**Background**
A builder of solar-wafer sorters needs a belt conveyor section that corrects the gaps between wafers as they pass. Unevenly spaced wafers upset the cameras and grippers downstream. The builder needs about 120 sections a year. This is premium production equipment: accuracy and uptime matter more than price.

**Goals**
- Carry square silicon wafers, 156 mm wide, 0.18 mm thick and 10 g, at 300 mm/s.
- Handle 3,000 wafers an hour, and shift any of them up to 15 mm forwards or back, to within 0.5 mm.
- Let nothing rub on a wafer: whatever it runs past, or runs past it, stays 3 mm clear.
- Let no bare metal touch a wafer.
- Allow belts to be changed and tensioned without unbolting the section.

**Constraints**
- Neighbouring sections use two 10 mm belts, 85 mm between centres, with tops 148 ± 1 mm above the mounting face.
- Two overhead light barriers look straight down, 136.5 mm upstream and 141 mm downstream of the section's middle, 12.5 mm behind its centreline. The section carries their reflectors and must never block them itself.
- Apart from loose leads: at most 500 mm long, 270 mm wide and 10 kg. Only a wafer and what carries it may rise above the belt tops.
- Host fixings: M6 threads at 60, 160 and 206 mm downstream, in rows 172 mm apart; M6 screws from below at 94.5 and 184.5 mm upstream, in rows 212 mm apart.
- Available: 200 V and 48 V motor drives, air at 0.5 MPa, and vacuum 40 kPa below ambient. The host provides guards.
- Dry room, 15 to 35 °C, with occasional wafer splinters.
- If control fails at full speed, no moving part may strike the frame. An inspection afterwards is acceptable.

The designer's answer:

Positions are along the belts from the section's middle, downstream positive. Heights are from the mounting face.

## What one wafer allows

**1. Time and travel.** 3,000 an hour gives 1.2 s and a pitch of 360 mm. I plan on 10 m/s² and 1 m/s for whatever moves the wafer.
- Reaching belt speed and stopping again takes 9 mm.
- Rising and sinking take 0.1 s each, or 60 mm at 300 mm/s.
- A 15 mm advance takes 2√(0.015/10) = 0.08 s and 38 mm.

That is 107 mm. I provide 184 mm, so 77 mm, or 0.26 s, is left for valves and vacuum. The return takes 0.184/1 + 1/10 = 0.28 s, and the whole cycle about 0.88 s.

## Moving one wafer while the belts run

**2. A shuttle between the belts, not a change of belt speed.** Changing belt speed needs no extra axis. But a wafer touches this section over about 406 + 156 = 562 mm, more than the pitch, so two wafers would shift together. A vacuum chuck instead lifts one wafer off and carries it ahead or back.

**3. The chuck works inside the belt loops.** Its face waits at 143.5 mm, 4.8 below the belt tops at 148.3. A 10 mm lift brings it 5.2 above them. The belts run on in two channels, 16 wide and 8 deep, with 2 mm under them when the chuck is up. Slots in the chuck's ends let both light beams through at every shuttle position.

**4. An air slide for the lift.** Only two heights are needed, so a second servo would add mass and a moving power cable for nothing. Twin 12 mm pistons give 226 mm² × 0.5 MPa = 113 N, against about 10 N of weight. Without air the chuck should sink clear of the wafers; whether its weight overcomes the slide's friction is to be tested.

**5. A linear motor with moving magnets.** A screw of 10 mm lead would need 6,000 rpm, and a motor in line with it has only 16 mm at one end and 26.5 mm at the other, between the stage and the belt supports. The flat motor lies in the stage's bed instead. Fixed coils keep the motor lead still and the heat off the carriage.
- Twelve coils at 24 mm pitch face four magnets at 18 mm. The running gap is 0.7 mm.
- The moving mass is about 2.0 kg, so 10 m/s² takes 20 N, the motor's estimated rating. It is needed for about 0.34 s in 1.2 s: 20 × √0.28 = 11 N effective.
- Bed and carriage are mild steel, because both close the magnetic circuit. Two size 9 rails, 70 apart, guide the carriage. A magnetic scale reads its place.

**6. A light chuck.** It sits on top of the lift, where mass costs most. A solid slab of 168 × 172 × 16.5 mm would weigh 1.29 kg in aluminium. The channels, the recess for its cover and sixteen pockets from below bring it to about 0.63 kg, with a 2.5 mm skin over the pockets. Thirty-six holes of 1.5 mm hold the wafer with 63.6 mm² × 0.04 N/mm² = 2.54 N, while accelerating it takes 0.1 N. The face is anodised, so no bare metal touches silicon. A hard coat isn't in the model yet.

## Two belts that stay in step

**7. One shaft, with the servo below.** A servo on the shaft's end would reach 141 mm from the centreline, and its 40 mm body would stand above the belt tops under the wafer's edge. It goes low in the drive bracket and turns the shaft through a 1:1 toothed belt. Both flat belts share that shaft. Its 0.32 N m gives about 20 N at the belts.

The rims of all four flat-belt pulleys are 8 mm wide and lie under the 10 mm belts. Rims wider than the belts would turn about 1 mm below the wafer. Beside the rims the pulleys are 25 mm across. With their axes at 132 mm, that leaves 148.3 - 132 - 12.5 = 3.8 mm below the wafer.

**8. Open bearing seats.** The toothed belt is endless and runs between the bearings. The seats are open away from the belts' pull, so the shaft lifts out with its bearings. But a broken flat belt can let the other one lever the shaft out. This stays open: each bearing needs a removable keeper, which the model lacks.

**9. Tension from the idler end.** Each belt pulls with 40 N at 0.5% stretch. The idler head slides 4 mm outward on its post, pushed by a set screw and clamped by four M4 screws. It starts at its inner end, so no setting brings it nearer to the chuck. The post is 25 mm square: 80 N × 123 mm / 2,604 mm³ = 3.8 MPa, so it hardly bends. The servo slides 3 mm in all for the toothed belt.

**10. An aluminium base.** The 10 mm plate weighs about 2.6 kg. In steel it would be 7.6 kg and take the whole section to about 14 kg, over the 10 kg limit.

## When control fails at 1 m/s

**11. Buffers as a last resort.** 2.0 kg carries 1.0 J. A polyurethane buffer of about 140 N/mm gives 3.8 mm and some 520 N, or 260 m/s². With the chuck raised, it and the slide then load the foot of the lift bracket with about 31 N m. Across the foot's two screw holes that is 31,000 / ((56 - 9) × 5²/6) = 158 MPa as a rigid body. Flexing may raise this to an estimated 215 MPa, against a yield of 240. The chuck has 6 mm to the idler head at first touch, and should run on by about 5.

## Making 120 a year

- **Milled aluminium 6061-T6:** base, brackets, post, head, adapter and chuck. The volume repays no casting tools. Faces that must be parallel or square are cut in one set-up where possible.
- **Milled steel, nickel plated:** bed and carriage. The bed is also ground on both faces.
- **Turned:** shaft and idler axles in stainless 303 with ground seats, and crowned aluminium pulleys.
- **Cut from sheet:** reflector arms with one bend, chuck cover, gasket and coil liners.
- **Stator:** bonded laminations, wound coils and poured epoxy. The coil ends are soldered and tested before they are cast in.
- **Milled acetal:** the two wiring covers.
- **Bought:** servo, air slide, rails, scale, magnets, bearings, belts, energy chain, buffers, fittings and plugs.

## Order of assembly

1. Bond cores, liners and coils into the bed. Fit and solder the boards, bond the frame, seal its notches and pour the epoxy. Fit the outlet plate, lead clamp and wiring covers.
2. Set the bed on its two dowels and screw it down. Fit rails, blocks and the carriage with its magnets.
3. Fit the left end plate, buffers and scale.
4. Add the lift bracket with its air slide, the strikers, chain arm and energy chain.
5. Fit the drive bracket with its servo, then the idler post and head.
6. Fit the adapter, then the closed chuck on its locating pin.
7. Lay the shaft into its seats with the toothed belt on it. Add the drive pulleys, roll the flat belts on and tension them.
8. Tie hoses and cable at both ends of the chain. Test for leaks.

## Check against the brief

- **3,000 an hour at 300 mm/s:** met by calculation, 0.88 s of 1.2 s. Valve and vacuum times are to be tested.
- **15 mm shift either way:** met within 184 mm of travel.
- **Within 0.5 mm:** to be tested.
- **3 mm clearances:** met by calculation at the pulleys, with 3.8 mm beside the belts, as long as each belt stays within 1 mm of the middle of its rim. Before release, the belts must be shown to run true on these narrow rims. Met elsewhere: 4.8 mm with the chuck down, 5.2 mm with it up, and 3.8 mm over the highest fixed bracket.
- **No bare metal on wafers:** met, with polyurethane belts and an anodised chuck.
- **Belt changes in place:** changing is met, as the flat belts roll off the pulleys' free ends. For tensioning, the buyer must still confirm room for a hex key between the tension screw and the downstream neighbour. The toothed belt needs the flat belts off and the shaft lifted out.
- **Belt interface:** met, 10 mm belts, 85 apart, tops at 148.3 mm.
- **Light barriers:** met over the full travel for beams up to 5 mm wide; the buyer must give their width. At its upstream end the beam's axis passes 2.5 mm from the end of the slot.
- **Size:** met, 447 mm with both belt adjustments fully out, and 242 mm wide.
- **Nothing else above the belts:** met. The highest fixed bracket ends at 144.5 mm.
- **Mass:** met, estimated at 8.8 kg.
- **Host fixings and supplies:** met, with M6 clearance holes 2 × 86 = 172 mm apart and M6 threads 2 × 106 = 212 mm apart at the given places, motors for 200 V and 48 V, and a lift for 0.5 MPa.
- **15 to 35 °C:** to be tested, with the coils at full duty.
- **Splinters and uptime:** not shown. The rails need covers, and the lives of the wearing parts must be worked out.
- **Control failure:** to be tested. By estimate the chuck stops about 1 mm short of the idler head, or 0.6 mm if the motor still pushes with its 60 N peak. Before release, buffers that stand farther out must widen this gap.
- **Price:** not costed.

Weak spots still open:
- An unbraked crash overloads the air slide's guide. After one, its play and the chuck's level must be checked. That it still holds the chuck must be worked out with its maker.
- There are no limit switches. The host's drive must home at creep speed and short the windings on a trip, which the buyer has yet to confirm.
- The rails lie open to splinters, with only the blocks' wipers to protect them. Their covers aren't drawn yet.
- The drive shaft's bearings have no keepers, so a broken flat belt can let the shaft out. Removable ones must be added.

design.py (build123d, millimetres) builds the pieces and their assembly, and ends with product, the parts list, where each made piece names the folder of its shop programs. Its other words: bodies: what moves as one, the first standing still; joins: how the copies of a body hold; joints: a tree, each at 0 in the pose drawn; stops: copies that meet at the end of a range; loops: pins that close a linkage; couples: gears, screws, belts and cables; order: each copy with the way it comes from, and how far; show: about six seconds of the product at work; stands: false if it is held, hung or bolted down; mounted: what a wall, door or bench holds; part_of: the larger machine; in_place: wound, tied or threaded where it sits; yearly: how many are made in a year; spec: the ratings, loads, sizes and flows of such a product; drives: what moves each axis; tools: tool points with their payload; harnesses: wires and cables with their ends, holds and runs, cut to length. Part 1 of 5:

FILE: design.py
"""Twin-belt conveyor of a solar wafer sorter, with a linear-motor shuttle and a lifting vacuum chuck."""
import math

from build123d import *


# ---------------------------------------------------------------- standards
UP, DOWN, LEFT, RIGHT, FRONT, BACK = (0, 0, 1), (0, 0, -1), (-1, 0, 0), (1, 0, 0), (0, -1, 0), (0, 1, 0)
STANDS, HANGS = (Align.CENTER, Align.CENTER, Align.MIN), (Align.CENTER, Align.CENTER, Align.MAX)
CUT = Mode.SUBTRACT
SIDES = (-1, 1)
PITCH = {1.6: 0.35, 2: 0.4, 2.5: 0.45, 3: 0.5, 4: 0.7, 5: 0.8, 6: 1}  # ISO metric coarse
CLEARANCE = {1.6: 1.8, 2: 2.4, 3: 3.4, 4: 4.5, 5: 5.5, 6: 6.6}
COUNTERBORE = {3: 6, 4: 8, 5: 10, 6: 11}
CAP_HEAD = {3: (5.5, 2.5), 4: (7, 3), 5: (8.5, 4)}  # ISO 4762: head, key
SUNK_HEAD = {1.6: (3, 0.9), 3: (6.72, 2)}  # countersunk: head, key
BUTTON_HEAD = {3: ((5.7, 1.65, 0.25, 2.5), 2), 5: ((9.5, 2.75, 0.4, 3.8), 3)}  # ISO 7380: head (across, high, rim, crown), key
PAN_HEAD = (4, 1.6, 0.7, 2.4)  # ISO 7045 M2
PLAIN_WASHER, SMALL_WASHER = (5.3, 10, 1), (6.4, 11, 1.6)  # ISO 7089 M5 and ISO 7092 M6
NUT_SIDE, NUT_T = 7, 3.2  # square nut M4
BEARING_6800 = (10, 12.9, 19, 5)  # bore, inner ring, outside, width
BEARING_698 = (8, 11.5, 19, 6)
SEAL_RIM, SEAL_T, SEAL_GAP = 1, 0.3, 0.25  # low-friction seals, clear of the inner ring
CIRCLIP_D, CIRCLIP_GROOVE, CIRCLIP_T, CIRCLIP_BACK, CIRCLIP_LUG, CIRCLIP_EYE = 20, 1.1, 1, 2.2, 4, 2  # DIN 472, for a bore of 19
LOCK_WASHER, WASHER_RIBS, WASHER_RIB = {3: (3.2, 6, 0.45), 4: (4.3, 7.6, 0.5), 5: (5.3, 9, 0.6)}, 18, 0.25  # bore, outside, thickness
PRESS, HUB_PRESS, SLIP, RUNNING = 0.004, 0.01, 0.02, 0.1  # bearing seats k5 and N7; shafts g6 to f7; inside bought units
GRINDING_RELIEF = (1, 0.2)  # width and depth
BROKEN_EDGE, LEAD_IN = 0.4, 0.4


def both(x, y):
    """A place and its mirror images about both centre lines."""
    return sorted({(i * x, j * y) for i in SIDES for j in SIDES})


def row(count, pitch):
    """Evenly spaced places about zero."""
    return [(i - (count - 1) / 2) * pitch for i in range(count)]


def across(length, middle=0):
    return middle - length / 2, middle + length / 2


def oblong(x, y, corner=0):
    """An outline between two limits each way. In all outlines, a corner's third number is its radius or, if negative, its chamfer."""
    (x0, x1), (y0, y1) = sorted(x), sorted(y)
    return [(x0, y0, corner), (x1, y0, corner), (x1, y1, corner), (x0, y1, corner)]


def mirrored(*half):
    """A whole outline from its front half."""
    return [*half, *[(x, -y, *corner) for x, y, *corner in reversed(half)]]


# ---------------------------------------------------------------- base
BASE_L, BASE_W, BASE_T = 432, 232, 10
NECK_X, NECK_W = 135, 202
TAB_X, TAB_Y = 65, 126
BASE_NOOK, BASE_CORNER = 5, -1.5
BASE_PLAN = [(-BASE_L / 2, -BASE_W / 2, BASE_CORNER), (NECK_X, -BASE_W / 2, BASE_CORNER), (NECK_X, -NECK_W / 2, BASE_NOOK),
             (BASE_L / 2, -NECK_W / 2, BASE_CORNER), (BASE_L / 2, NECK_W / 2, BASE_CORNER), (NECK_X, NECK_W / 2, BASE_NOOK),
             (NECK_X, TAB_Y, BASE_CORNER), (TAB_X, TAB_Y, BASE_CORNER), (TAB_X, BASE_W / 2, BASE_NOOK), (-BASE_L / 2, BASE_W / 2, BASE_CORNER)]
HOST_BOLTS, HOST_SINK = [(x, s * 86) for x in (60, 160, 206) for s in SIDES], 6.5  # M6 socket screws of the host
HOST_TAPS = [*[(x, s * 106) for x in (-184.5, -94.5) for s in SIDES], (25.5, -106), (100, 116), *both(35, 63)]
SEAT_Z, SEAT_RELIEF = BASE_T - 1, 7  # floor and corner reliefs of the pockets that guide the two uprights
UNDER_SEAT = 5.3  # heads of the screws from below
TENSION_TRAVEL, TENSION_INWARD, WASHER_SLOT = 6, 2, 11  # the drive bracket is set to the belts' length at the works
TIE_MOUNT = (80, -86)  # for the installer, who ties the uncoiled lines down once the host's bolt beside it is in

# ---------------------------------------------------------------- linear stage
BED_L, BED_W, BED_T = 292, 100, 9
BED_Z = BASE_T + BED_T
BED_SCREWS, BED_SINK = [(x, s * 45) for x in row(6, 48) for s in SIDES], 4.2
RAIL_L, RAIL_W, RAIL_H, RAIL_Y, RAIL_SINK = 280, 9, 6, 35, 3.5  # size 9 miniature guide
RACEWAYS, RACEWAY_R = [(s * (RAIL_W / 2 + 0.2), 3.9) for s in SIDES], 0.9
DOWEL_D, DOWEL_L, BED_DOWELS = 4, 12, [(s * 100, -RAIL_Y) for s in SIDES]  # under the front rail
DOWEL_SLOT, DOWEL_SLOT_DEPTH = (1, DOWEL_D + 0.05), 5.5  # the second dowel only sets the bed's direction
RAIL_HOLES = row(14, 20)
RAIL_SCREWS = [(x, s * RAIL_Y) for s in SIDES for x in RAIL_HOLES]
DATUM_PIN_D = 3  # the front rail is set against pins in these holes
DATUM_PINS = [(x, -RAIL_Y - (RAIL_W + DATUM_PIN_D) / 2) for x in row(7, 45)]
BLOCK_L, BLOCK_W, BLOCK_H, GUIDE_H, END_CAP_L = 21, 20, 8, 10, 4.5
GUIDE_PLAY, END_CAP_INSET, GREASE_HOLE, WIPER_CATCH = 0.03, 0.25, 1.2, ((1.5, 3.5), (9, 10), (3, 4.5))
BLOCKS, BLOCK_HOLES, BLOCK_THREAD = both(17.5, RAIL_Y), both(5, 7.5), 3  # M3 x 3 deep in hardened steel, as size 9 blocks have; the screws take 2.5
BLOCK_SCREWS, BLOCK_SINK = [(x + u, y + v) for x, y in BLOCKS for u, v in BLOCK_HOLES], 3.5
STATOR_W, STATOR_DEPTH, STATOR_PROUD = 41, 6, 1
STATOR_L, STATOR_Z, STATOR_H = BED_L - 0.4, BED_Z - STATOR_DEPTH, STATOR_DEPTH + STATOR_PROUD
WIRING_BAY, VIA_RELIEF, STATOR_CHANNEL = (2 * RAIL_Y - RAIL_W - 0.2, 4.5), (STATOR_W + 6, 5.3), (STATOR_W + 0.1, STATOR_DEPTH)  # width and depth
OUTLET_Y, OUTLET_L, OUTLET_R, OUTLET_DEPTH = (-WIRING_BAY[0] / 2, -19), 11, 2.5, 7.2  # room under the motor lead's joints
WINDOW_PITCH, WINDOW_L, WINDOW_W, WINDOW_R = 72, 69.5, 35, 3
WINDOWS, WINDOW_COILS = row(4, WINDOW_PITCH), row(3, WINDOW_PITCH / 3)  # three coils to four poles, evenly spaced against cogging
WINDOW_HANDS = (-1, 1, -1, 1)  # every second window is fed from the rear, so its coils are turned half round
COILS = [x + u for x in WINDOWS for u in WINDOW_COILS]
CORE_L, CORE_W, CORE_H = 8, 20, 7
CORE_SEAT_L, CORE_SEAT_W, CORE_SEAT_R, CORE_SEAT_DEPTH = CORE_L + 0.1, CORE_W + 4, 2, 0.5  # sets the teeth's pitch
PAPER_T, PAPER_PLAY, FORMER_R = 0.25, 0.1, 0.3  # aramid paper keeps the windings off the cores and the bed
COIL_L, COIL_W, COIL_R = 20, 32, 6.2
COIL_Z, COIL_H = STATOR_Z + PAPER_T, CORE_H - CORE_SEAT_DEPTH - PAPER_T
COIL_TURNS, COIL_WIRE, COIL_AMPS = 120, 0.5, 1.9  # alpha wound, so that both ends lie outside
COIL_END_X, COIL_END_H, COIL_END_D, COIL_END_L = -6, 3.1, 1.1, 7.5  # the sleeved ends are soldered and tested before they are cast in
NOTCH_W, NOTCH_H, FRAME_WALL = 3, 4.5, (STATOR_W - WINDOW_W) / 2  # open below: the frame is set down over the coil ends
COIL_END_Y = COIL_W / 2 - COIL_R + math.sqrt(COIL_R ** 2 - (COIL_L / 2 - COIL_R + COIL_END_X) ** 2)
COIL_ENDS = [x + u + hand * COIL_END_X for x, hand in zip(WINDOWS, WINDOW_HANDS) for u in WINDOW_COILS]
MAGNET_L, MAGNET_W, MAGNET_T, MOTOR_GAP = 13, 30, 5, 0.7  # north and south by turns; this length cogs least
MAGNETS, MAGNET_Z = row(4, WINDOW_PITCH / 4), STATOR_Z + STATOR_H + MOTOR_GAP
STRIP_W, STRIP_Y, STRIP_HOLES, STRIP_SINK = 9.6, 25.5, row(12, 24), 0.2
BOARD_L, BOARD_T, BOARD_Z, PAD_Y = 281, 1, BED_Z - WIRING_BAY[1], 24
STRIP_Z, STRIP_RIB = BOARD_Z + BOARD_T, 5  # ribs hold the boards down
STRIP_H = BED_Z + STATOR_PROUD - STRIP_Z
LEAD_PAD_X, LEAD_PAD_PITCH, LEAD_Y, LEAD_H = BOARD_L / 2 - 2, 2.1, -25, 6.5  # motor lead
EARTH_X, EARTH_SPACER = 117, (3.2, 5, 2)  # soldered in the phase board and screwed to the bed, metal on metal
GROMMET_BORE, GROMMET_D, CLAMP_BORE = 4.3, 6.5, 6  # the clamp squeezes the grommet on to the lead
CLAMP_Y, CLAMP_W, CLAMP_PLAY, CLAMP_SCREW_Y, CLAMP_SINK, CLAMP_THREAD = -22, 15, 0.2, -19, 3.5, 6.5
BOARD_SCREWS = [(x, s * STRIP_Y) for s in SIDES for x in STRIP_HOLES]
END_T, END_W, END_H = 9.5, 86, 20.5
END_SCREW_Y, END_SCREW_Z, END_SINK, END_THREAD = 33.5, BED_T / 2, 3.3, 7
END_SIDE_HOLES, END_SIDE_SIZE, END_SIDE_THREAD = (5.5, 15.5), 2.5, 4
GROMMET_AT = [(BED_L + END_T) / 2, LEAD_Y, BASE_T + LEAD_H]
BUFFER_D, BUFFER_OUT, BUFFER_EDGE, BUFFER_Z = 8, 6, 0.4, 25
BUFFER_L, BUFFER_STUD, BUFFER_WELL_D = 12, 3.5, 9.7  # its foot stands in a well, with room to swell
BUFFER_SINK = BUFFER_L - BUFFER_OUT
SCALE_X, SCALE_L, SCALE_W, SCALE_Z, SCALE_H, SCALE_LIP = -3, 250, 11.5, 11.5, 7.7, 2.5
SCALE_SCREW_X, SCALE_SPARE_X, SCALE_SCREW_Z, SCALE_SINK, SCALE_THREAD = 105.5, 63, 15.3, 3.2, 5
TAPE_L, TAPE_W, TAPE_T, TAPE_COVER_T, TAPE_CORNER = SCALE_L - 1, 10, 1.5, 0.2, -1.2
TAPE_Y, TAPE_Z = -BED_W / 2 - SCALE_W + TAPE_W / 2, SCALE_Z + SCALE_H

# ---------------------------------------------------------------- carriage: x from its middle, heights from its top
CARRIAGE_X, CARRIAGE_L, CARRIAGE_W, CARRIAGE_T = -69, 72, 94, 5
CARRIAGE_Z = BED_Z + GUIDE_H + CARRIAGE_T
SKIRT_H, BLOCK_PLAY = 7.5, 0.2
BLOCK_SEATS = [(s * RAIL_Y - BLOCK_W / 2 - BLOCK_PLAY, s * RAIL_Y + BLOCK_W / 2 + play)
               for s, play in zip(SIDES, (0, BLOCK_PLAY))]  # the front blocks bear on the yoke's side
POLE_SEAT_L, POLE_SEAT_W, POLE_SEAT_R, POLE_SEAT_DEPTH = MAGNET_L + 0.1, MAGNET_W + 4, 2, 0.5  # sets the magnets' pitch
YOKE_H = CARRIAGE_Z - MAGNET_Z - MAGNET_T + POLE_SEAT_DEPTH
DECK_X, DECK_Y = 26, 20  # four M4
EDGE_HOLES, EDGE_Y = row(3, 28), 43  # three M3 along each edge
CARRIAGE_TAPS = {4: both(DECK_X, DECK_Y) + BLOCKS, 3: [(x, s * EDGE_Y) for x in EDGE_HOLES for s in SIDES]}
HEAD_X, HEAD_Y, HEAD_L, HEAD_W, HEAD_H, HEAD_GAP = -12.5, -52, 25.4, 8.8, 15, 0.8
HEAD_Z = TAPE_Z + TAPE_T + HEAD_GAP
HEAD_SCREWS, HEAD_SCREW_H, HEAD_SINK, HEAD_LEAD_H, HEAD_GLAND_L = row(2, 18), 10.9, 1, 7.5, 2.5
HEAD_GLAND_W, HEAD_GLAND_R, HEAD_SEAM_H, HEAD_SEAM, HEAD_BLEND = 6.8, 2, 6.5, 0.3, 0.3
HEAD_BRACKET_PLAN, HEAD_BRACKET_T, HEAD_BRACKET_DROP = oblong((-33, 5), (HEAD_Y, HEAD_Y + 14), -1), 4.5, 5.5
HEAD_BRACKET_SCREWS = [(x, -EDGE_Y) for x in EDGE_HOLES[:2]]
HEAD_TAPS, HEAD_WALL = [(HEAD_X + x, HEAD_Y, HEAD_Z + HEAD_SCREW_H - CARRIAGE_Z) for x in HEAD_SCREWS], -HEAD_Y - CARRIAGE_W / 2
STRIKER_T, STRIKER_DROP, STRIKER_X = 3.5, 12, 48  # the legs bear on the carriage and the lift bracket
STRIKER_TOE, STRIKER_W, NOSE_W = CARRIAGE_L / 2 - 0.5, 50, 16
RIGHT_STRIKER_PLAN = mirrored((18, -STRIKER_W / 2, -1), (STRIKER_TOE, -STRIKER_W / 2, -1), (STRIKER_TOE, -NOSE_W / 2, 5.5), (STRIKER_X, -NOSE_W / 2, -1))
LEFT_STRIKER_PLAN = oblong((-STRIKER_X, -30), across(25), -1)
RIGHT_STRIKER_SCREWS, LEFT_STRIKER_SCREWS = [(DECK_X, s * DECK_Y) for s in SIDES], [(-33.5, s * 8) for s in SIDES]
SHUTTLE_RANGE = [s * (BED_L / 2 - BUFFER_OUT - STRIKER_X) - CARRIAGE_X for s in SIDES]
LIFT_X, LIFT_W, LIFT_STROKE = -15, 50, 10  # air slide table, twin 12 bore
LIFT_BODY, LIFT_PLATE = (2, 71), (72, 80)
LIFT_SCREWS, LIFT_THREAD, LIFT_PLATE_T = (17, 57), 10, LIFT_PLATE[1] - LIFT_PLATE[0]
ROD_X, ROD_D, LIFT_FACE, LIFT_GUIDE_X, LIFT_GUIDE_W = -6, 6, 3.5, 9, 18
LIFT_RODS = [(ROD_X, s * 11) for s in SIDES]
PORT_X, PORTS, THROTTLE_D, THROTTLE_OUT, THROTTLE_L, NEEDLE_L = -10, (33, 54), 9, 13, 17, 7
PORT_THREAD, FITTING_STUD, FITTING_HEX, FITTING_BORE = 6, 3.5, (8, 5.5), 2.5  # M5 ports and push-in fittings; hexagon: across flats, high
COLLAR_L, COLLAR_T, COLLAR_WALL, COLLAR_IN, COLLAR_BARB = 2.5, 1.3, 0.6, 3.5, 1
LIFT_TABLE_X, LIFT_PLATE_X, LIFT_GAP, LIFT_EDGE, ROD_L, ROD_JOINT = 16.5, -11.5, 0.5, 1.2, 36, 6
SWITCH_GROOVES, SWITCH_MOUTH, SWITCH_D, SWITCH_DEPTH = across(5.8, ROD_X), 3.3, 4.2, 2.8
ADJUSTER, ADJUSTER_D, ADJUSTER_DROP, ADJUSTER_BLOCK, ADJUSTER_DOG = (8, 33), 8, 25, 13, 9  # M8 stop screw
FOOT_X, FOOT_W, FOOT_T, FOOT_CHAMFER = -38, 56, 5, 1
FOOT_SCREWS = [(-DECK_X, s * DECK_Y) for s in SIDES]
UPRIGHT_X, UPRIGHT_H = -20, 70

# ---------------------------------------------------------------- chuck
ADAPTER_T, ADAPTER_Z = 13, CARRIAGE_Z + LIFT_PLATE[1]
VACUUM_PORT, ELBOW_D, ELBOW_DROP, ELBOW_L, ELBOW_TURN = (31, 0), 10, 10.5, 15, -45
ADAPTER_X, ADAPTER_STEP = (-12, 38), 20
LUG_W, LUG_DROP, LUG_NOOK = 16, 4, 5.5  # the port hangs so low that the lifted hose leaves it under the belts' return runs
LUG_X = ADAPTER_STEP + 3  # the lug starts within the nooks, so that its corners are blunt
ADAPTER_PLAN = mirrored((ADAPTER_X[0], -LIFT_W / 2, -1.5), (ADAPTER_STEP, -LIFT_W / 2, -1.5), (ADAPTER_STEP, -LUG_W / 2, LUG_NOOK), (ADAPTER_X[1], -LUG_W / 2, -1))
ORING_BORE, ORING_CORD, ORING_DEPTH = 6, 1.5, 1.15
ORING_GROOVE = (ORING_BORE, ORING_BORE + 4)  # the vacuum draws the ring against the inner wall
CHUCK_L, CHUCK_W, CHUCK_T, CHUCK_Z = 168, 172, 16.5, ADAPTER_Z + ADAPTER_T
CHUCK_PLAN, CHUCK_EDGE = oblong(across(CHUCK_L), across(CHUCK_W), -1.2), 1
CHANNEL_Y, CHANNEL_W, CHANNEL_DEPTH = 43, 16, 8
BEAM_X, BEAM_Y, BEAM_W = 42, 12.5, 6.5  # end slots for the light barriers
CHUCK_SCREWS, CHUCK_SINK, KEY_HOLE_D = both(0, 19), 6.5, 10
CHUCK_PIN, CHUCK_PIN_IN = (13, 19), 9.5  # the chuck seats only with its port over the O-ring
SUCTION_D, INNER_ROW, OUTER_ROW, RISER_X, ROW_END = 1.5, 30.5, 54, 35, 55
SUCTION = [p for y, xs in ((0, (5, 15, 45, ROW_END)), (INNER_ROW, (RISER_X, 45, ROW_END)), (OUTER_ROW, (5, 15, 25, RISER_X))) for x in xs for p in both(x, y)]
VENT_W, VENT_DEPTH = 1, 0.3
VENTS = [  # one quarter of the face
    [(0, 9), (12, 9), (25, 25), (86, 25)], *[[(x, 25), (x + 9, 36)] for x in (56, 37)], [(20.5, 19.5), (15, 36)],
    *[[(x, 50), (x - 12, 87)] for x in (21, 46, 71)]]
GALLERY_W, GALLERY_H = 4, 2.7
GALLERY = [  # its middle lines, under all the suction holes
    [(-ROW_END, 0), (ROW_END, 0)],
    [(RISER_X, OUTER_ROW), (-RISER_X, OUTER_ROW), (-RISER_X, -OUTER_ROW), (RISER_X, -OUTER_ROW), (RISER_X, OUTER_ROW)],
    *[[(i * RISER_X, j * INNER_ROW), (i * ROW_END, j * INNER_ROW)] for i, j in both(1, 1)]]
GASKET_W, GASKET_T, GASKET_BED_W, GASKET_BED_H = 9, 1, 10, 0.8  # squeezed a fifth when the cover meets the chuck
COVER_L, COVER_W, COVER_R, COVER_T, COVER_PLAY = 128, 138, 9, 3, 0.2
COVER_SCREWS, COVER_THREAD = [*both(14, 10), *both(22, 30), *both(50, 20), *both(44, 58), *both(15, 63), (-52, -10), (52, -10)], 6
CHUCK_SKIN, POCKET_R = 2.5, 4.5  # pockets from below take the weight off the top of the lift
POCKET_DEPTH = CHUCK_T - CHUCK_SKIN
CHUCK_POCKETS = [  # length, width, depth, places: along the sides, in the corners, under the channels, and on both sides of the light slots
    (45, 17, POCKET_DEPTH, both(24, 75)), (32, 30, POCKET_DEPTH, both(65, 68.5)), (39, 13, POCKET_DEPTH - CHANNEL_DEPTH, both(61.5, 44.5)),
    *[(19, width, POCKET_DEPTH, [(s * 71.5, y) for s in SIDES]) for width, y in ((39, -13), (14, 25.5))]]

# ---------------------------------------------------------------- conveyor
PULLEY_X, PULLEY_Z, PULLEY_D, PULLEY_W, CROWN, PULLEY_EDGE = 203, 132, 31, 14, 0.25, 0.4
RIM_W, SHOULDER_D = 8, 25  # the rim lies under its belt, and the shoulders beside it stay 3.8 below the wafer
BELT_Y, BELT_W, BELT_T = 42.5, 10, 0.8
BELT_PULL = 40  # newtons, both runs of one belt
HUB_D, HUB_L = 22, 8.5
BEARING_Y, BEARING_PLAY = 23.5, 0.15  # play at each lip of the fork
BEARING_SEAT_Y = BEARING_Y + BEARING_6800[3] + BEARING_PLAY
TEETH, TOOTH_PITCH, TOOTH_DEPTH, TOOTHED_BELT_L = 28, 2, 0.76, 244  # S2M
TOOTHED_D, TOOTHED_SPAN = TEETH * TOOTH_PITCH / math.pi - 0.5, (TOOTHED_BELT_L - TEETH * TOOTH_PITCH) / 2
TOOTHED_Y, TOOTHED_W, TOOTHED_BELT_W, SERVO_HUB_L = -16.5, 8.5, 6, 5
TOOTH_R, TOOTH_PLAY, BELT_BACK, TOOTHED_FLANGE = 0.6, 0.05, 0.7, 1
SERVO_FLANGE_D, SERVO_HUB_D, SHAFT_FLANGE_D = 21, 14, 18.5
SHAFT_PULLEY_BORE = 11  # passes freely over the bearing's seat
SPACER_BORE, SPACER_D, SPACER_T = BEARING_6800[0] + SLIP, 12.5, 2  # ground; bears on the shaft's step, clear of the toothed pulley

# drive shaft: lengths from its middle, positive toward the front
SHAFT_D, JOURNAL_D, SHAFT_END_D, SHAFT_EDGE = 12, BEARING_6800[0] + PRESS, 8, 0.4
SHAFT_STEP, SHAFT_END, HUB_SCREW_Y = BELT_Y - PULLEY_W / 2, BELT_Y + PULLEY_W / 2 + HUB_L + 0.3, BELT_Y + PULLEY_W / 2 + HUB_L / 2
TOOTHED_SEAT = (SHAFT_PULLEY_BORE - SLIP, BEARING_Y - SPACER_T, -TOOTHED_Y - TOOTHED_W / 2, 0.1)  # diameter, end, shoulder, chamfer
SHAFT_SEATS = [[(SHAFT_END_D - SLIP, -SHAFT_END, -SHAFT_STEP, SHAFT_EDGE), (JOURNAL_D, -SHAFT_STEP, -BEARING_Y, SHAFT_EDGE)],
               [(SHAFT_END_D - SLIP, SHAFT_END, SHAFT_STEP, SHAFT_EDGE), (JOURNAL_D, SHAFT_STEP, TOOTHED_SEAT[1], SHAFT_EDGE), TOOTHED_SEAT]]
FLAT, FLAT_L = 0.5, 6  # for the set screws
HUB_FLAT, TOOTHED_FLAT = SHAFT_END_D / 2 - FLAT, 4.8  # from the axis; the toothed pulley's screw stays under the teeth
SHAFT_FLATS = [(-HUB_SCREW_Y, HUB_FLAT), (-TOOTHED_Y, TOOTHED_FLAT), (HUB_SCREW_Y, HUB_FLAT)]

BRACKET_X, BRACKET_L, BRACKET_W, BRIDGE_Z = -191.5, 40, 64, 113
SERVO_Z = PULLEY_Z - round(math.sqrt(TOOTHED_SPAN ** 2 - (PULLEY_X + BRACKET_X) ** 2), 1)
SERVO_SIDE, SERVO_L, SERVO_FLANGE = 40, 82.5, 5
SERVO_SHELLS = [(SERVO_FLANGE, 43.5), (44, 48), (48.5, SERVO_L)]  # stator, end shield and encoder cover
SERVO_PILOT, SERVO_PCD, SERVO_SHAFT_D, SERVO_SHAFT_L = 30, 46, 8, 25  # 40 mm servo flange
SERVO_TAKE_UP = (-2, 1)  # the servo slides down to tension the toothed belt, and up to fit it
SERVO_SEAT, PILOT_DEPTH, PULLEY_WAY = SERVO_PILOT + 0.1, 3, 23
SERVO_SCREWS = [(s * SERVO_PCD / 2 * math.cos(math.radians(45)), -s * SERVO_PCD / 2 * math.sin(math.radians(45))) for s in SIDES]  # x, z
SERVO_PILOT_H, SERVO_ROTOR, SERVO_SEAM, SERVO_CORNER, SERVO_RELIEF, SERVO_RELIEF_R = 2.5, 20, 0.5, 2.5, 8, 4.2
POWER_SOCKET, POWER_SOCKET_H, POWER_SOCKET_W, POWER_SOCKET_Y = (-3.5, 16), 11, 19, (11, 41)  # where the cable leaves: x, y
ENCODER_SOCKET, ENCODER_SOCKET_H, ENCODER_SOCKET_PLAN = (2, 74.5), 9, (28, 14)
SOCKET_R, SOCKET_SLOPE, SOCKET_TAPER, SOCKET_THREAD, BOOT_D, BOOT_H = 1.5, 6.5, 2, 4.5, 9, 2
POWER_SOCKET_SCREWS = [(x, 30) for x in across(12, POWER_SOCKET[0])]
ENCODER_SOCKET_SCREWS = [(ENCODER_SOCKET[0] + s * 11, ENCODER_SOCKET[1] + s * 4) for s in SIDES]
ENCODER_COVER_SCREWS = [(s * 15, SERVO_L, s * 15) for s in SIDES]
SHIELD_SCREW, SHIELD_NOTCH, SHIELD_NOTCH_L = 16.5, 6, 6.5  # the encoder cover is notched at two corners for the end shield's screws
SERVO_LEDGE, SERVO_LEDGE_DEPTH = 1.2, 0.6  # along both edges of each relief
SERVO_BLEND, SERVO_FIELDS, SERVO_FIELD_DEPTH = 0.7, [oblong((9, 42), (-9, 16), 1), oblong((58, 76), (-5, 8), 1)], 0.2  # for the rating labels: y, z

# drive bracket: from the middle of its sole
FORK_X, FORK_H, FORK_T, SERVO_H, BRIDGE_H = -PULLEY_X - BRACKET_X, PULLEY_Z - SEAT_Z, 9, SERVO_Z - SEAT_Z, BRIDGE_Z - SEAT_Z
FORK_LIP, FORK_TIP, FORK_BACK, FORK_TOP, FORK_THROAT = FORK_X - 1.5, FORK_X + 4.5, FORK_X + 18.5, FORK_H + 12.5, BEARING_6800[2] - 2
WEB_Y, WEB_STEP = (-10, -2), 50
NUT_Y, NUT_WINDOW = WEB_Y[0] + 1, 4  # the servo's nuts slide in windows that keep them from turning
LOWER_SLOT, LOWER_SLOT_H = [(SERVO_SCREWS[1][0], y) for y in (NUT_Y, WEB_Y[1])], 17  # for the lower screw, up from the sole
NUT_WINDOW_Z = (SERVO_TAKE_UP[0] - NUT_SIDE / 2, SERVO_TAKE_UP[1] + NUT_SIDE / 2)
NUT_WINDOW_DEPTH = (BRACKET_L + NUT_SIDE) / 2 - SERVO_SCREWS[1][0] + RUNNING
BRACKET_SIDE = [(-BRACKET_L / 2, 0), (BRACKET_L / 2, 0), (BRACKET_L / 2, BRIDGE_H), (FORK_BACK, BRIDGE_H, 10.5), (FORK_BACK, FORK_TOP, -6), (FORK_TIP, FORK_TOP),
                (FORK_TIP, FORK_H), (FORK_LIP, FORK_H - 6), (FORK_LIP, WEB_STEP), (-BRACKET_L / 2, WEB_STEP)]
SERVO_BAY = (7.5, BRIDGE_H - 15)  # heights
BELT_BAY_X, BELT_BAY, BELT_BAY_R = 12, (15.5, BRIDGE_H - 22.5), 6.5
BELT_SLOT_X, BELT_SLOT = 6, (FORK_T - BRACKET_W / 2, WEB_Y[0])
BRACKET_SCREWS, BRACKET_THREAD = both(10.5, 22), 10
BRACKET_SLOTS = [(BRACKET_X + TENSION_INWARD - TENSION_TRAVEL / 2 + u, v) for u, v in BRACKET_SCREWS]  # in the base

POST_X, POST_SIDE, POST_TOP, POST_EDGE = 194.5, 25, 124, 0.4
POST_H = POST_TOP - SEAT_Z
POST_SCREWS, POST_THREAD = both(6, 0), 14
# pockets in the base, each upright against the front wall of its own: open end, closed end, front, back
BRACKET_SEAT = (-BASE_L / 2, BRACKET_X + BRACKET_L / 2 + TENSION_TRAVEL / 2, -BRACKET_W / 2, 38)
POST_SEAT = (BASE_L / 2, 179, -POST_SIDE / 2, 17)
IDLER_HEAD_X, IDLER_HEAD_W, IDLER_HEAD_H, IDLER_HEAD_EDGE = (-POST_SIDE / 2, 17.5), 68, 17, 0.5  # from the middle of the post's top
IDLER_HEAD_GROOVE, IDLER_HEAD_LAP = (-17, POST_SIDE / 2), 2  # the post bears on its rear wall
IDLER_HEAD_PITCH, IDLER_HEAD_SINK = 13.4, 4.4
IDLER_HEAD_SCREWS = both(IDLER_HEAD_PITCH / 2, IDLER_HEAD_PITCH / 2)
# take-up of the flat belts: a set screw in the head pushes on a pin in the post, and the head's four screws clamp it to two sliding nuts;
# it goes outward only, so that no setting brings the head nearer to the chuck
TAKE_UP, TENSION_PIN_IN, TENSION_PIN_ROOM, TENSION_SCREW_H, TENSION_SCREW_L = 4, 6, 7, 4, 12
TENSION_NUT_D, TENSION_NUT_L, TENSION_BORE, TENSION_BORE_DROP = 8, IDLER_HEAD_PITCH + 6, 8.2, 9
TENSION_BORE_L, PIN_SLOT = (POST_SIDE + TENSION_NUT_L) / 2 + 0.3, [(-TAKE_UP, 0), (0, 0)]
POST_SLOTS = [[(x, y), (x + TAKE_UP if x < 0 else POST_SIDE / 2, y)] for x, y in IDLER_HEAD_SCREWS]  # the outer two run out
AXLE_X, AXLE_H = PULLEY_X - POST_X, PULLEY_Z - POST_TOP
SPARE_X, SPARE_H, SPARE_THREAD = -6.5, 7, 8  # a free M4 in each side of the head
IDLER_SEAT_D, IDLER_SEAT_L, IDLER_BEARING_Y = BEARING_698[2] - HUB_PRESS, 2 * BEARING_698[3], IDLER_HEAD_W / 2 + SMALL_WASHER[2]
IDLER_RECESS = BELT_Y + PULLEY_W / 2 - IDLER_BEARING_Y - IDLER_SEAT_L
IDLER_LIP, IDLER_LIP_D = 1, BEARING_698[2] - 2 * SEAL_RIM
AXLE_D, AXLE_HEAD_D, AXLE_HEAD_T, AXLE_EDGE = BEARING_698[0] - SLIP / 2, 10, 1.2, 0.5  # g6: the inner rings stand still, and slide on
AXLE_SEAT = (SMALL_WASHER[2], SMALL_WASHER[2] + IDLER_SEAT_L + RUNNING)
AXLE_END = AXLE_SEAT[1] + AXLE_HEAD_T
SPIGOT_D, SPIGOT_L, SPIGOT_HOLE, SPIGOT_SCREW, SPIGOT_FLAT_L = 6, 14, 16, 7, 5  # a set screw from below bears on a flat
AXLE_SCREW_Y = IDLER_HEAD_W / 2 - SPIGOT_SCREW

# reflector arms: from the wall that carries each
SHEET_T, BEND_R, DOT_D, DOT_T = 1, 1, 17, 0.5
FOLD, FLANGE_H, REFLECTOR_SCREW_DROP, REFLECTOR_THREAD = BEND_R + SHEET_T, 15, 10, 8.5
ENTRY_DOT_X, EXIT_DOT_X, EXIT_ARM_Z = -136.5, 141, 88
ENTRY_FLANGE, ENTRY_SCREWS = (-5, 20), (3, 13.5)
ENTRY_ROOT, ENTRY_EDGE, EXIT_EDGES = 7, 10, (4, 20)
EXIT_FLANGE, EXIT_SCREWS = (-POST_SIDE / 2, 4.5), (-8, 0)

# ---------------------------------------------------------------- energy chain, 20 x 10 inside
LINKS, LINK_PITCH, CHAIN_H, CHAIN_W, CHAIN_INSIDE, CHAIN_R = 17, 20, 15, 27, 20, 36.5
LINK_ANGLE, LINK_PLAY, LINK_PIN_D = 32, 1.5, 6
LYING_LINKS, TOWED_LINKS = 5, 2  # at the ends: these never reach the bend
CHAIN_X, CHAIN_Y, CHAIN_Z = 32, -85.5, BASE_T + CHAIN_H / 2  # first pin
TOW_X, TOW_Z = -26, CHAIN_Z + 2 * CHAIN_R  # last pin, from the carriage's middle
CHAIN_ENDS = [(CHAIN_X, CHAIN_Z), (CARRIAGE_X + TOW_X, TOW_Z)]
CHAIN_END_L, CHAIN_FLOOR, CHAIN_END_SCREWS = 22, 2, [(17.5, s * 5) for s in SIDES]
ANCHOR_SCREWS = [(CHAIN_X + u, CHAIN_Y + v) for u, v in CHAIN_END_SCREWS]
CHEEK_IN, CHEEK_OUT, CHEEK_PLAY = CHAIN_INSIDE / 2, CHAIN_W / 2, 0.1
CHEEK_SPLIT, NOSE, NOSE_PLAY, HEEL_R = (CHEEK_IN + CHEEK_OUT) / 2, CHAIN_H / 2, 0.5, 1.5
HEEL, CROSSBAR, CROSSBAR_T = LINK_PITCH - NOSE - NOSE_PLAY, (4.5, 15.5), 1.5
LID_L, LID_SKIN, LID_TONGUE, LID_WINDOW, LID_CATCH = LINK_PITCH - 1.5, 0.6, (3.5, 6), (1.8, 11), 0.6  # tongue and window: along, across
LID_SLIT, LID_SLIT_W = [(-5, 7), (-5, 5), (3, 5), (3, 7)], 0.6  # lets the catches spring; from the lid's middle
LINK_SEAM, LINK_SEAM_W, LINK_GATE_X, LINK_GATE_D, LINK_MARK = [(9.5, -12.5), (11.5, -10), (11.5, 10), (9.5, 12.5)], 0.2, 8.5, 1.2, 0.1  # left by the mould
# strain relief: in each end bracket a tie passes under a saddle, through a window of the floor, and draws every line into its groove
SADDLE_Y, SADDLE_Z, SADDLE_R, SADDLE_CORE, SADDLE_L, SADDLE_EDGE = 0.6, -4.5, 6, 4, 6, 0.7
CHAIN_TIE, TIE_WINDOW = 11, 3  # from the end pin; width
CHAIN_RUN = LINKS * LINK_PITCH + 2 * CHAIN_TIE
AIR_HOSE, VACUUM_HOSE, SCALE_CABLE = 4, 6, 4.5
CHAIN_LINES = {"Scale head": (SCALE_CABLE, 21), "Lift up": (AIR_HOSE, 64), "Lift down": (AIR_HOSE, 107), "Vacuum": (VACUUM_HOSE, 154)}  # diameter, angle on the saddle
LANES = {name: (SADDLE_Y + (SADDLE_CORE + d / 2) * math.cos(math.radians(angle)), SADDLE_Z + (SADDLE_CORE + d / 2) * math.sin(math.radians(angle)))
         for name, (d, angle) in CHAIN_LINES.items()}

# chain arm: from the middle of the carriage's top
ARM_T, ARM_LOW, ARM_HIGH, ARM_SCREWS, ARM_TIE_HOLE, ARM_TIE_D = 5, 23.5, 41, [(0, 31), (-15, 31)], (-38, 36.5), 4
ARM_X, SHELF_H, SHELF_END, SHELF_CHAMFER = UPRIGHT_X - ARM_T, TOW_Z - CHAIN_H / 2 - CARRIAGE_Z, 0, 2
SHELF_FRONT, SHELF_BACK = across(CHAIN_W, CHAIN_Y)
ARM_FACE = [(LIFT_W / 2, ARM_LOW), (LIFT_W / 2, ARM_HIGH), (SHELF_BACK, ARM_HIGH, 3.5), (SHELF_BACK, SHELF_H), (SHELF_FRONT, SHELF_H),
            (SHELF_FRONT, SHELF_H - ARM_T), (SHELF_FRONT + SHELF_H - ARM_T - ARM_LOW, ARM_LOW)]
TOW_SCREWS = [(TOW_X + u, CHAIN_Y + v) for u, v in CHAIN_END_SCREWS]

# ---------------------------------------------------------------- plugs and ties
DSUB_L, DSUB_T, DSUB_EDGE, DSUB_SEAM, DSUB_RELIEF = 35, 15, 0.8, 0.2, 0.4
DSUB_BOOT_D, DSUB_BOOT_BORE, DSUB_BOOT_L, DSUB_BOOT_IN, DSUB_BOOT_FLANGE = 7.2, 5.9, 15, 3, (10, 1.5)
DSUB_PLAN = mirrored((0, -8, 2), (10, -13.5, 3), (DSUB_L - 3, -13.5), (DSUB_L - 3, -10), (DSUB_L, -10))
DSUB_EARS, DSUB_EAR_X, DSUB_EAR_L = (40, 11, 2), 25, 8.5  # across, thick, corner
DSUB_SHELL, DSUB_SHELL_L, DSUB_SHELL_T, DSUB_SHELL_R, DSUB_TAPER, DSUB_JACKS = (26.2, 9.2), 6, 0.5, 2.5, 10, row(2, 33.3)  # IEC 60807-3, size A
DSUB_PINS, DSUB_PIN_D, DSUB_DIMPLES = [(y, z) for count, z in ((8, 1.42), (7, -1.42)) for y in row(count, 2.74)], 1, row(5, 3.7)
JACK_SCREW = [(4.6, -6, 6), (3.8, 6, DSUB_EAR_X), (5, DSUB_EAR_X - 1, DSUB_EAR_X), (2.8, DSUB_EAR_X, DSUB_L + 5)]  # 4-40: diameter, from, to
DSUB_FIELD, DSUB_GRIP = oblong((18, 25), across(15), 1.5), [(6 + 1.3 * i, 4.5 + 0.5 * i) for i in range(7)]  # grooves: place, length
HOOD_SCREW, HOOD_NUT, HOOD_SCREW_D, HOOD_RECESS = (13, 8), (13, -8), (5.4, 4.6, 2.5), (2.8, 0.6)  # well, head, thread
JACK_KNURL, JACK_KNURL_W = 14, 0.4
POWER_PLUG_W, POWER_PLUG_T, POWER_PLUG_L, PLUG_WALL = 18, 15, 40, 1
PLUG_TAIL_D, PLUG_TAIL_L, BACK_SHELL_L, PLUG_HINGE, PLUG_SKIRT = 8.5, 4.5, 17, 3, (10, 8)  # skirt: length, opening
PLUG_PINS, PLUG_PIN_D, PLUG_PIN_L = both(2.1, 2.1), 1.2, 8  # Mini-Fit contacts at 4.2
PLUG_KEYS, PLUG_KEY = {"X": 3, "Y": -3}, 1.5  # height and size of the rib that keeps the 48 V motor out of the 200 V outlet
LATCH_BAY, LATCH_PAD, LATCH_W, LATCH_T = (24, 9), (26, 33), 4, 1.5  # bay: start, width
ENCODER_PLUG = ((-347, -29, DSUB_T / 2), (-0.28, -0.96, 0))  # where the cable enters, and the way the plug points
SERVO_PLUG = ((-314, 22, POWER_PLUG_T / 2), (-0.1, -1, 0))
MOTOR_PLUG_WAY = (0.03, -1, 0.14)
HANK_AT, HANK_R, HANK_BULGE, HANK_TILT = (105.5, -133.5, 45), 35.5, 4, (8, 19)  # the spare length of the leads, coiled and tied
TIE_ANGLES, TIE_W, TIE_T, SMALL_TIE_W, TIE_TAIL = (158, 342), 3.6, 1.1, 2.5, 1.2
# the seat of each turn in the bundle: out, up
MOTOR_TURNS, SCALE_TURNS, UP_TURNS, DOWN_TURNS = [(-6.9, -2.6)], [(2.4, -2.6), (-2.5, -2.6), (0.1, 1.9)], [(6.8, -2.6)], [(8.9, 1.8), (4.6, 1.8)]
VACUUM_SEAT, PLUG_SEAT, STRAND_D = (12.4, -2.4), (-9, 3.6), 4.6
MOTOR_TAIL, SCALE_TAIL, UP_TAIL = (80, -9, -1), (120, -1, 7), (120, 7, -5)  # angle from the right tie, out, up
MOUNT_PLAN, MOUNT_H, MOUNT_FLOOR, MOUNT_SLOT, MOUNT_WELL = (10, 15, 1.5), 6, 2.5, (5.2, 2), 7
LEFT_BUNDLE = [(DOWN_TURNS[0], STRAND_D), (PLUG_SEAT, PLUG_TAIL_D + 1.2), (MOTOR_TURNS[0], STRAND_D), (VACUUM_SEAT, VACUUM_HOSE + 0.4)]
RIGHT_BUNDLE = [(seat, STRAND_D) for seat in (DOWN_TURNS[0], SCALE_TURNS[2], MOTOR_TURNS[0], UP_TURNS[0])]
PLUG_BUNDLE = [((x, 0), PLUG_TAIL_D) for x in across(RUNNING)]
SADDLE_BUNDLE = [*[(LANES[name], d) for name, (d, _) in CHAIN_LINES.items()],
                 *[((SADDLE_Y + s * (SADDLE_R - SADDLE_EDGE), SADDLE_Z), 2 * SADDLE_EDGE) for s in SIDES]]
HOSE_TAG = ((51, -76.5, 60), (-0.68, -0.73, -0.12))  # from the middle of the carriage's top
HOSE_TAG_L, HOSE_TAG_W, HOSE_TAG_R, HOSE_TAG_TOP, HOSE_TAG_WALL = 17, 8.5, 4, 6.5, 0.4


# ================================================================ features
def facing(way, place):
    """A location whose z points the given way."""
    return Plane(place, z_dir=way).location


def on_face(way, places):
    """Places on a face that looks the given way."""
    return Locations(*[facing(way, p) for p in places])


def on_top(z, places):
    return Locations(*[(x, y, z) for x, y in places])


def underneath(z, places):
    return on_face(DOWN, [(x, y, z) for x, y in places])


def block(x, y, z, mode=Mode.ADD):
    """A pad or pocket between two limits on each axis."""
    with Locations((min(x), min(y), min(z))):
        Box(abs(x[1] - x[0]), abs(y[1] - y[0]), abs(z[1] - z[0]), align=Align.MIN, mode=mode)


def boss(d, height):
    Cylinder(d / 2, height, align=STANDS)


def stud(d, length):
    Cylinder(d / 2, length, align=HANGS)


def bore(d, depth):
    Cylinder(d / 2, depth, align=HANGS, mode=CUT)


def tapped(size, depth):
    """A blind thread, with its core drilled three pitches deeper."""
    bore(size, depth)
    bore(round(size - PITCH[size], 2), depth + 3 * PITCH[size])


def counterbored(size, sink, through):
    bore(CLEARANCE[size], through)
    bore(COUNTERBORE[size], sink)


def countersunk(size, through, sink=0):
    radius = SUNK_HEAD[size][0] / 2 + sink
    bore(CLEARANCE[size], through)
    Cone(0, radius, radius, align=HANGS, mode=CUT)

def pin_seat(depth):
    """Blind and reamed, for a dowel that is pressed in so far."""
    bore(DOWEL_D - SLIP, depth)
    bore(DOWEL_D - 0.2, depth + 1)
    lead_in(DOWEL_D)


def lead_in(d):
    Cone(0, d / 2 + LEAD_IN, d / 2 + LEAD_IN, align=HANGS, mode=CUT)


def hexagon(plane, across, height, mode=Mode.ADD):
    with BuildSketch(plane) as outline:
        RegularPolygon(across / 2, 6, major_radius=False)
    extrude(outline.sketch, amount=height, mode=mode)


def track(points, width):
    """The path of an end mill through the points, in a sketch."""
    for a, b in zip(points, points[1:]):
        SlotCenterPoint(((a[0] + b[0]) / 2, (a[1] + b[1]) / 2), b, width)


def outline(*corners):
    """A closed outline in a sketch, whichever way round it is given, with the radii and chamfers of its corners."""
    points = [corner[:2] for corner in corners]
    area = sum(a[0] * b[1] - b[0] * a[1] for a, b in zip(points, points[1:] + points[:1]))
    Polygon(*(points if area > 0 else points[::-1]), align=None)
    for x, y, size in (corner for corner in corners if any(corner[2:])):
        (fillet if size > 0 else chamfer)(vertices().sort_by_distance((x, y, 0))[0], abs(size))


def top_edges(part):
    return part.edges().group_by(Axis.Z)[-1]


def rims(part, *heights):
    """The outermost round edge at each height."""
    rounds = part.edges().filter_by(GeomType.CIRCLE)
    return [max((e for e in rounds if abs(e.arc_center.Z - z) < 0.001), key=lambda e: e.radius) for z in heights]


# ================================================================ base and linear stage
def make_base_plate():
    with BuildPart() as part:
        with BuildSketch():
            outline(*BASE_PLAN)
        extrude(amount=BASE_T)
        chamfer(top_edges(part), BROKEN_EDGE)
        for start, end, front, back in (BRACKET_SEAT, POST_SEAT):
            block((start, end), (front, back), (SEAT_Z, BASE_T), CUT)
            with on_top(BASE_T, [(end, front + SEAT_RELIEF / 2), (end, back - SEAT_RELIEF / 2)]):
                bore(SEAT_RELIEF, BASE_T - SEAT_Z)
        for width, depth in ((CLEARANCE[5], BASE_T), (WASHER_SLOT, UNDER_SEAT)):  # tension slots
            with BuildSketch():
                with Locations(*BRACKET_SLOTS):
                    SlotCenterToCenter(TENSION_TRAVEL, width)
            extrude(amount=depth, mode=CUT)
        with underneath(0, [(POST_X + u, v) for u, v in POST_SCREWS]):
            counterbored(5, UNDER_SEAT, BASE_T)
        with on_top(BASE_T, HOST_BOLTS):
            counterbored(6, HOST_SINK, BASE_T)
        for size, places in ((6, HOST_TAPS), (4, BED_SCREWS), (3, [*ANCHOR_SCREWS, TIE_MOUNT])):
            with on_top(BASE_T, places):
                bore(size, BASE_T)  # tapped through
        with on_top(BASE_T, HOST_TAPS):
            lead_in(6)
        with on_top(BASE_T, BED_DOWELS):
            bore(DOWEL_D - SLIP, BASE_T)
            lead_in(DOWEL_D)
    return part.part


def make_bed():
    """Steel: it carries the rails and closes the motor's flux."""
    with BuildPart() as part:
        with BuildSketch():
            Rectangle(BED_L, BED_W)
        extrude(amount=BED_T)
        for width, depth in (WIRING_BAY, VIA_RELIEF, STATOR_CHANNEL):
            with BuildSketch(Plane.XY.offset(BED_T)):
                Rectangle(BED_L, width)
            extrude(amount=-depth, mode=CUT)
        with BuildSketch(Plane.XY.offset(BED_T)):
            outline(*oblong(across(2 * OUTLET_L, BED_L / 2), OUTLET_Y, OUTLET_R))
        extrude(amount=-OUTLET_DEPTH, mode=CUT)
        with BuildSketch(Plane.XY.offset(BED_T - STATOR_DEPTH)):
            with Locations(*[(x, 0) for x in COILS]):
                RectangleRounded(CORE_SEAT_L, CORE_SEAT_W, CORE_SEAT_R)
        extrude(amount=-CORE_SEAT_DEPTH, mode=CUT)
        with on_top(BED_T, BED_SCREWS):
            counterbored(4, BED_SINK, BED_T)
        with on_top(BED_T, [*RAIL_SCREWS, (EARTH_X, -STRIP_Y)]):
            bore(3, BED_T)  # tapped through
        with on_top(BED_T, DATUM_PINS):
            bore(DATUM_PIN_D, BED_T)
        with underneath(0, BED_DOWELS[:1]):
            bore(DOWEL_D + SLIP, BED_T)
            lead_in(DOWEL_D)
        with BuildSketch(Plane((*BED_DOWELS[1], 0))):
            SlotCenterToCenter(*DOWEL_SLOT)
        extrude(amount=DOWEL_SLOT_DEPTH, mode=CUT)
        with on_top(BED_T, BOARD_SCREWS):
            bore(1.6, BED_T)  # tapped through
        for s in SIDES:
            with on_face((s, 0, 0), [(s * BED_L / 2, t * END_SCREW_Y, END_SCREW_Z) for t in SIDES]):
                tapped(3, END_THREAD)
        with on_face(FRONT, [(SCALE_X + s * SCALE_SCREW_X, -BED_W / 2, SCALE_SCREW_Z - BASE_T) for s in SIDES]):
            tapped(3, SCALE_THREAD)
    return part.part


def make_coil_frame():
    with BuildPart() as part:
        with BuildSketch():
            Rectangle(STATOR_L, STATOR_W)
            with Locations(*[(x, 0) for x in WINDOWS]):
                RectangleRounded(WINDOW_L, WINDOW_W, WINDOW_R, mode=CUT)
        extrude(amount=STATOR_H)
        with on_top(0, [(x, 0) for x in COIL_ENDS]):
            Box(NOTCH_W, STATOR_W, NOTCH_H, align=STANDS, mode=CUT)  # for the coil ends
    return part.part


def make_lead_seal():
    """Epoxy paste that stops a notch of the frame round its coil end, so that the windows hold the pour"""
    with BuildPart() as part:
        with BuildSketch(Plane.XZ):
            Rectangle(NOTCH_W, NOTCH_H, align=(Align.CENTER, Align.MIN))
            with Locations((0, COIL_END_H)):
                Circle(COIL_END_D / 2, mode=CUT)
        extrude(amount=FRAME_WALL / 2, both=True)
    return part.part


def make_pole_core():
    """Laminations lie square to y"""
    with BuildPart() as part:
        with BuildSketch(Plane.XZ):
            Rectangle(CORE_L, CORE_H, align=(Align.CENTER, Align.MIN))
        extrude(amount=CORE_W / 2, both=True)
    return part.part


def round_core(out, mode=Mode.ADD):
    """In a sketch, an outline so far outside the paper's fit on a core."""
    RectangleRounded(CORE_L + 2 * (PAPER_PLAY + out), CORE_W + 2 * (PAPER_PLAY + out), FORMER_R + out, mode=mode)


def make_coil_liner():
    """Covers the floor of one window"""
    with BuildPart() as part:
        with BuildSketch():
            RectangleRounded(WINDOW_L - 2 * PAPER_PLAY, WINDOW_W - 2 * PAPER_PLAY, WINDOW_R)
            with Locations(*[(x, 0) for x in WINDOW_COILS]):
                round_core(0, CUT)
        extrude(amount=PAPER_T)
    return part.part


def make_coil_former():
    """The coil is wound on it, and it centres the coil on its core"""
    with BuildPart() as part:
        with BuildSketch():
            round_core(PAPER_T)
            round_core(0, CUT)
        extrude(amount=COIL_H)
    return part.part


def make_coil():
    with BuildPart() as part:
        with BuildSketch():
            RectangleRounded(COIL_L, COIL_W, COIL_R)
            round_core(PAPER_T, CUT)
        extrude(amount=COIL_H)
    return part.part


def make_potting():
    """Origin on the liner."""
    with BuildPart() as part:
        with BuildSketch():
            RectangleRounded(WINDOW_L, WINDOW_W, WINDOW_R)
        extrude(amount=STATOR_H - PAPER_T)
        with BuildSketch():
            with Locations(*[(x, 0) for x in WINDOW_COILS]):
                RectangleRounded(COIL_L, COIL_W, COIL_R)
        extrude(amount=COIL_H, mode=CUT)
        for s in SIDES:  # the room that the coil ends take
            with on_face((0, s, 0), [(x + COIL_END_X, s * WINDOW_W / 2, COIL_END_H - PAPER_T) for x in WINDOW_COILS]):
                bore(COIL_END_D, COIL_R)
    return part.part


def coil_board(earthed=False):
    with BuildPart() as part:
        with BuildSketch():
            Rectangle(BOARD_L, STRIP_W)
        extrude(amount=BOARD_T)
        with on_top(BOARD_T, [(x, 0) for x in STRIP_HOLES]):
            bore(CLEARANCE[1.6], BOARD_T)
        if earthed:
            with on_top(BOARD_T, [(EARTH_X, 0)]):
                bore(EARTH_SPACER[1] + RUNNING, BOARD_T)
    return part.part


def make_phase_board():
    """At the front: takes the motor lead, links the second coil of each phase to the third, closes the star and earths the bed"""
    return coil_board(earthed=True)


def make_link_board():
    """At the back: links the first coil of each phase to the second, and the third to the fourth"""
    return coil_board()


def make_wiring_cover():
    """Closes the bay between stator and rail, level with the coils. A rib at each screw holds the board down."""
    with BuildPart() as part:
        with BuildSketch(Plane.XZ):
            outline(*oblong(across(STATOR_L), (STRIP_H - STATOR_PROUD, STRIP_H)))
            with Locations(*[(x, STRIP_H / 2) for x in STRIP_HOLES]):
                Rectangle(STRIP_RIB, STRIP_H)
        extrude(amount=STRIP_W / 2, both=True)
        with on_top(STRIP_H, [(x, 0) for x in STRIP_HOLES]):
            countersunk(1.6, STRIP_H, STRIP_SINK)
    return part.part


def make_rail():
    with BuildPart() as part:
        with BuildSketch(Plane.YZ) as section:
            Rectangle(RAIL_W, RAIL_H, align=(Align.CENTER, Align.MIN))
            chamfer(section.vertices(), BROKEN_EDGE)
            with Locations(*RACEWAYS):
                Circle(RACEWAY_R, mode=CUT)
        extrude(amount=RAIL_L / 2, both=True)
        with on_top(RAIL_H, [(x, 0) for x in RAIL_HOLES]):
            counterbored(3, RAIL_SINK, RAIL_H)
    return part.part
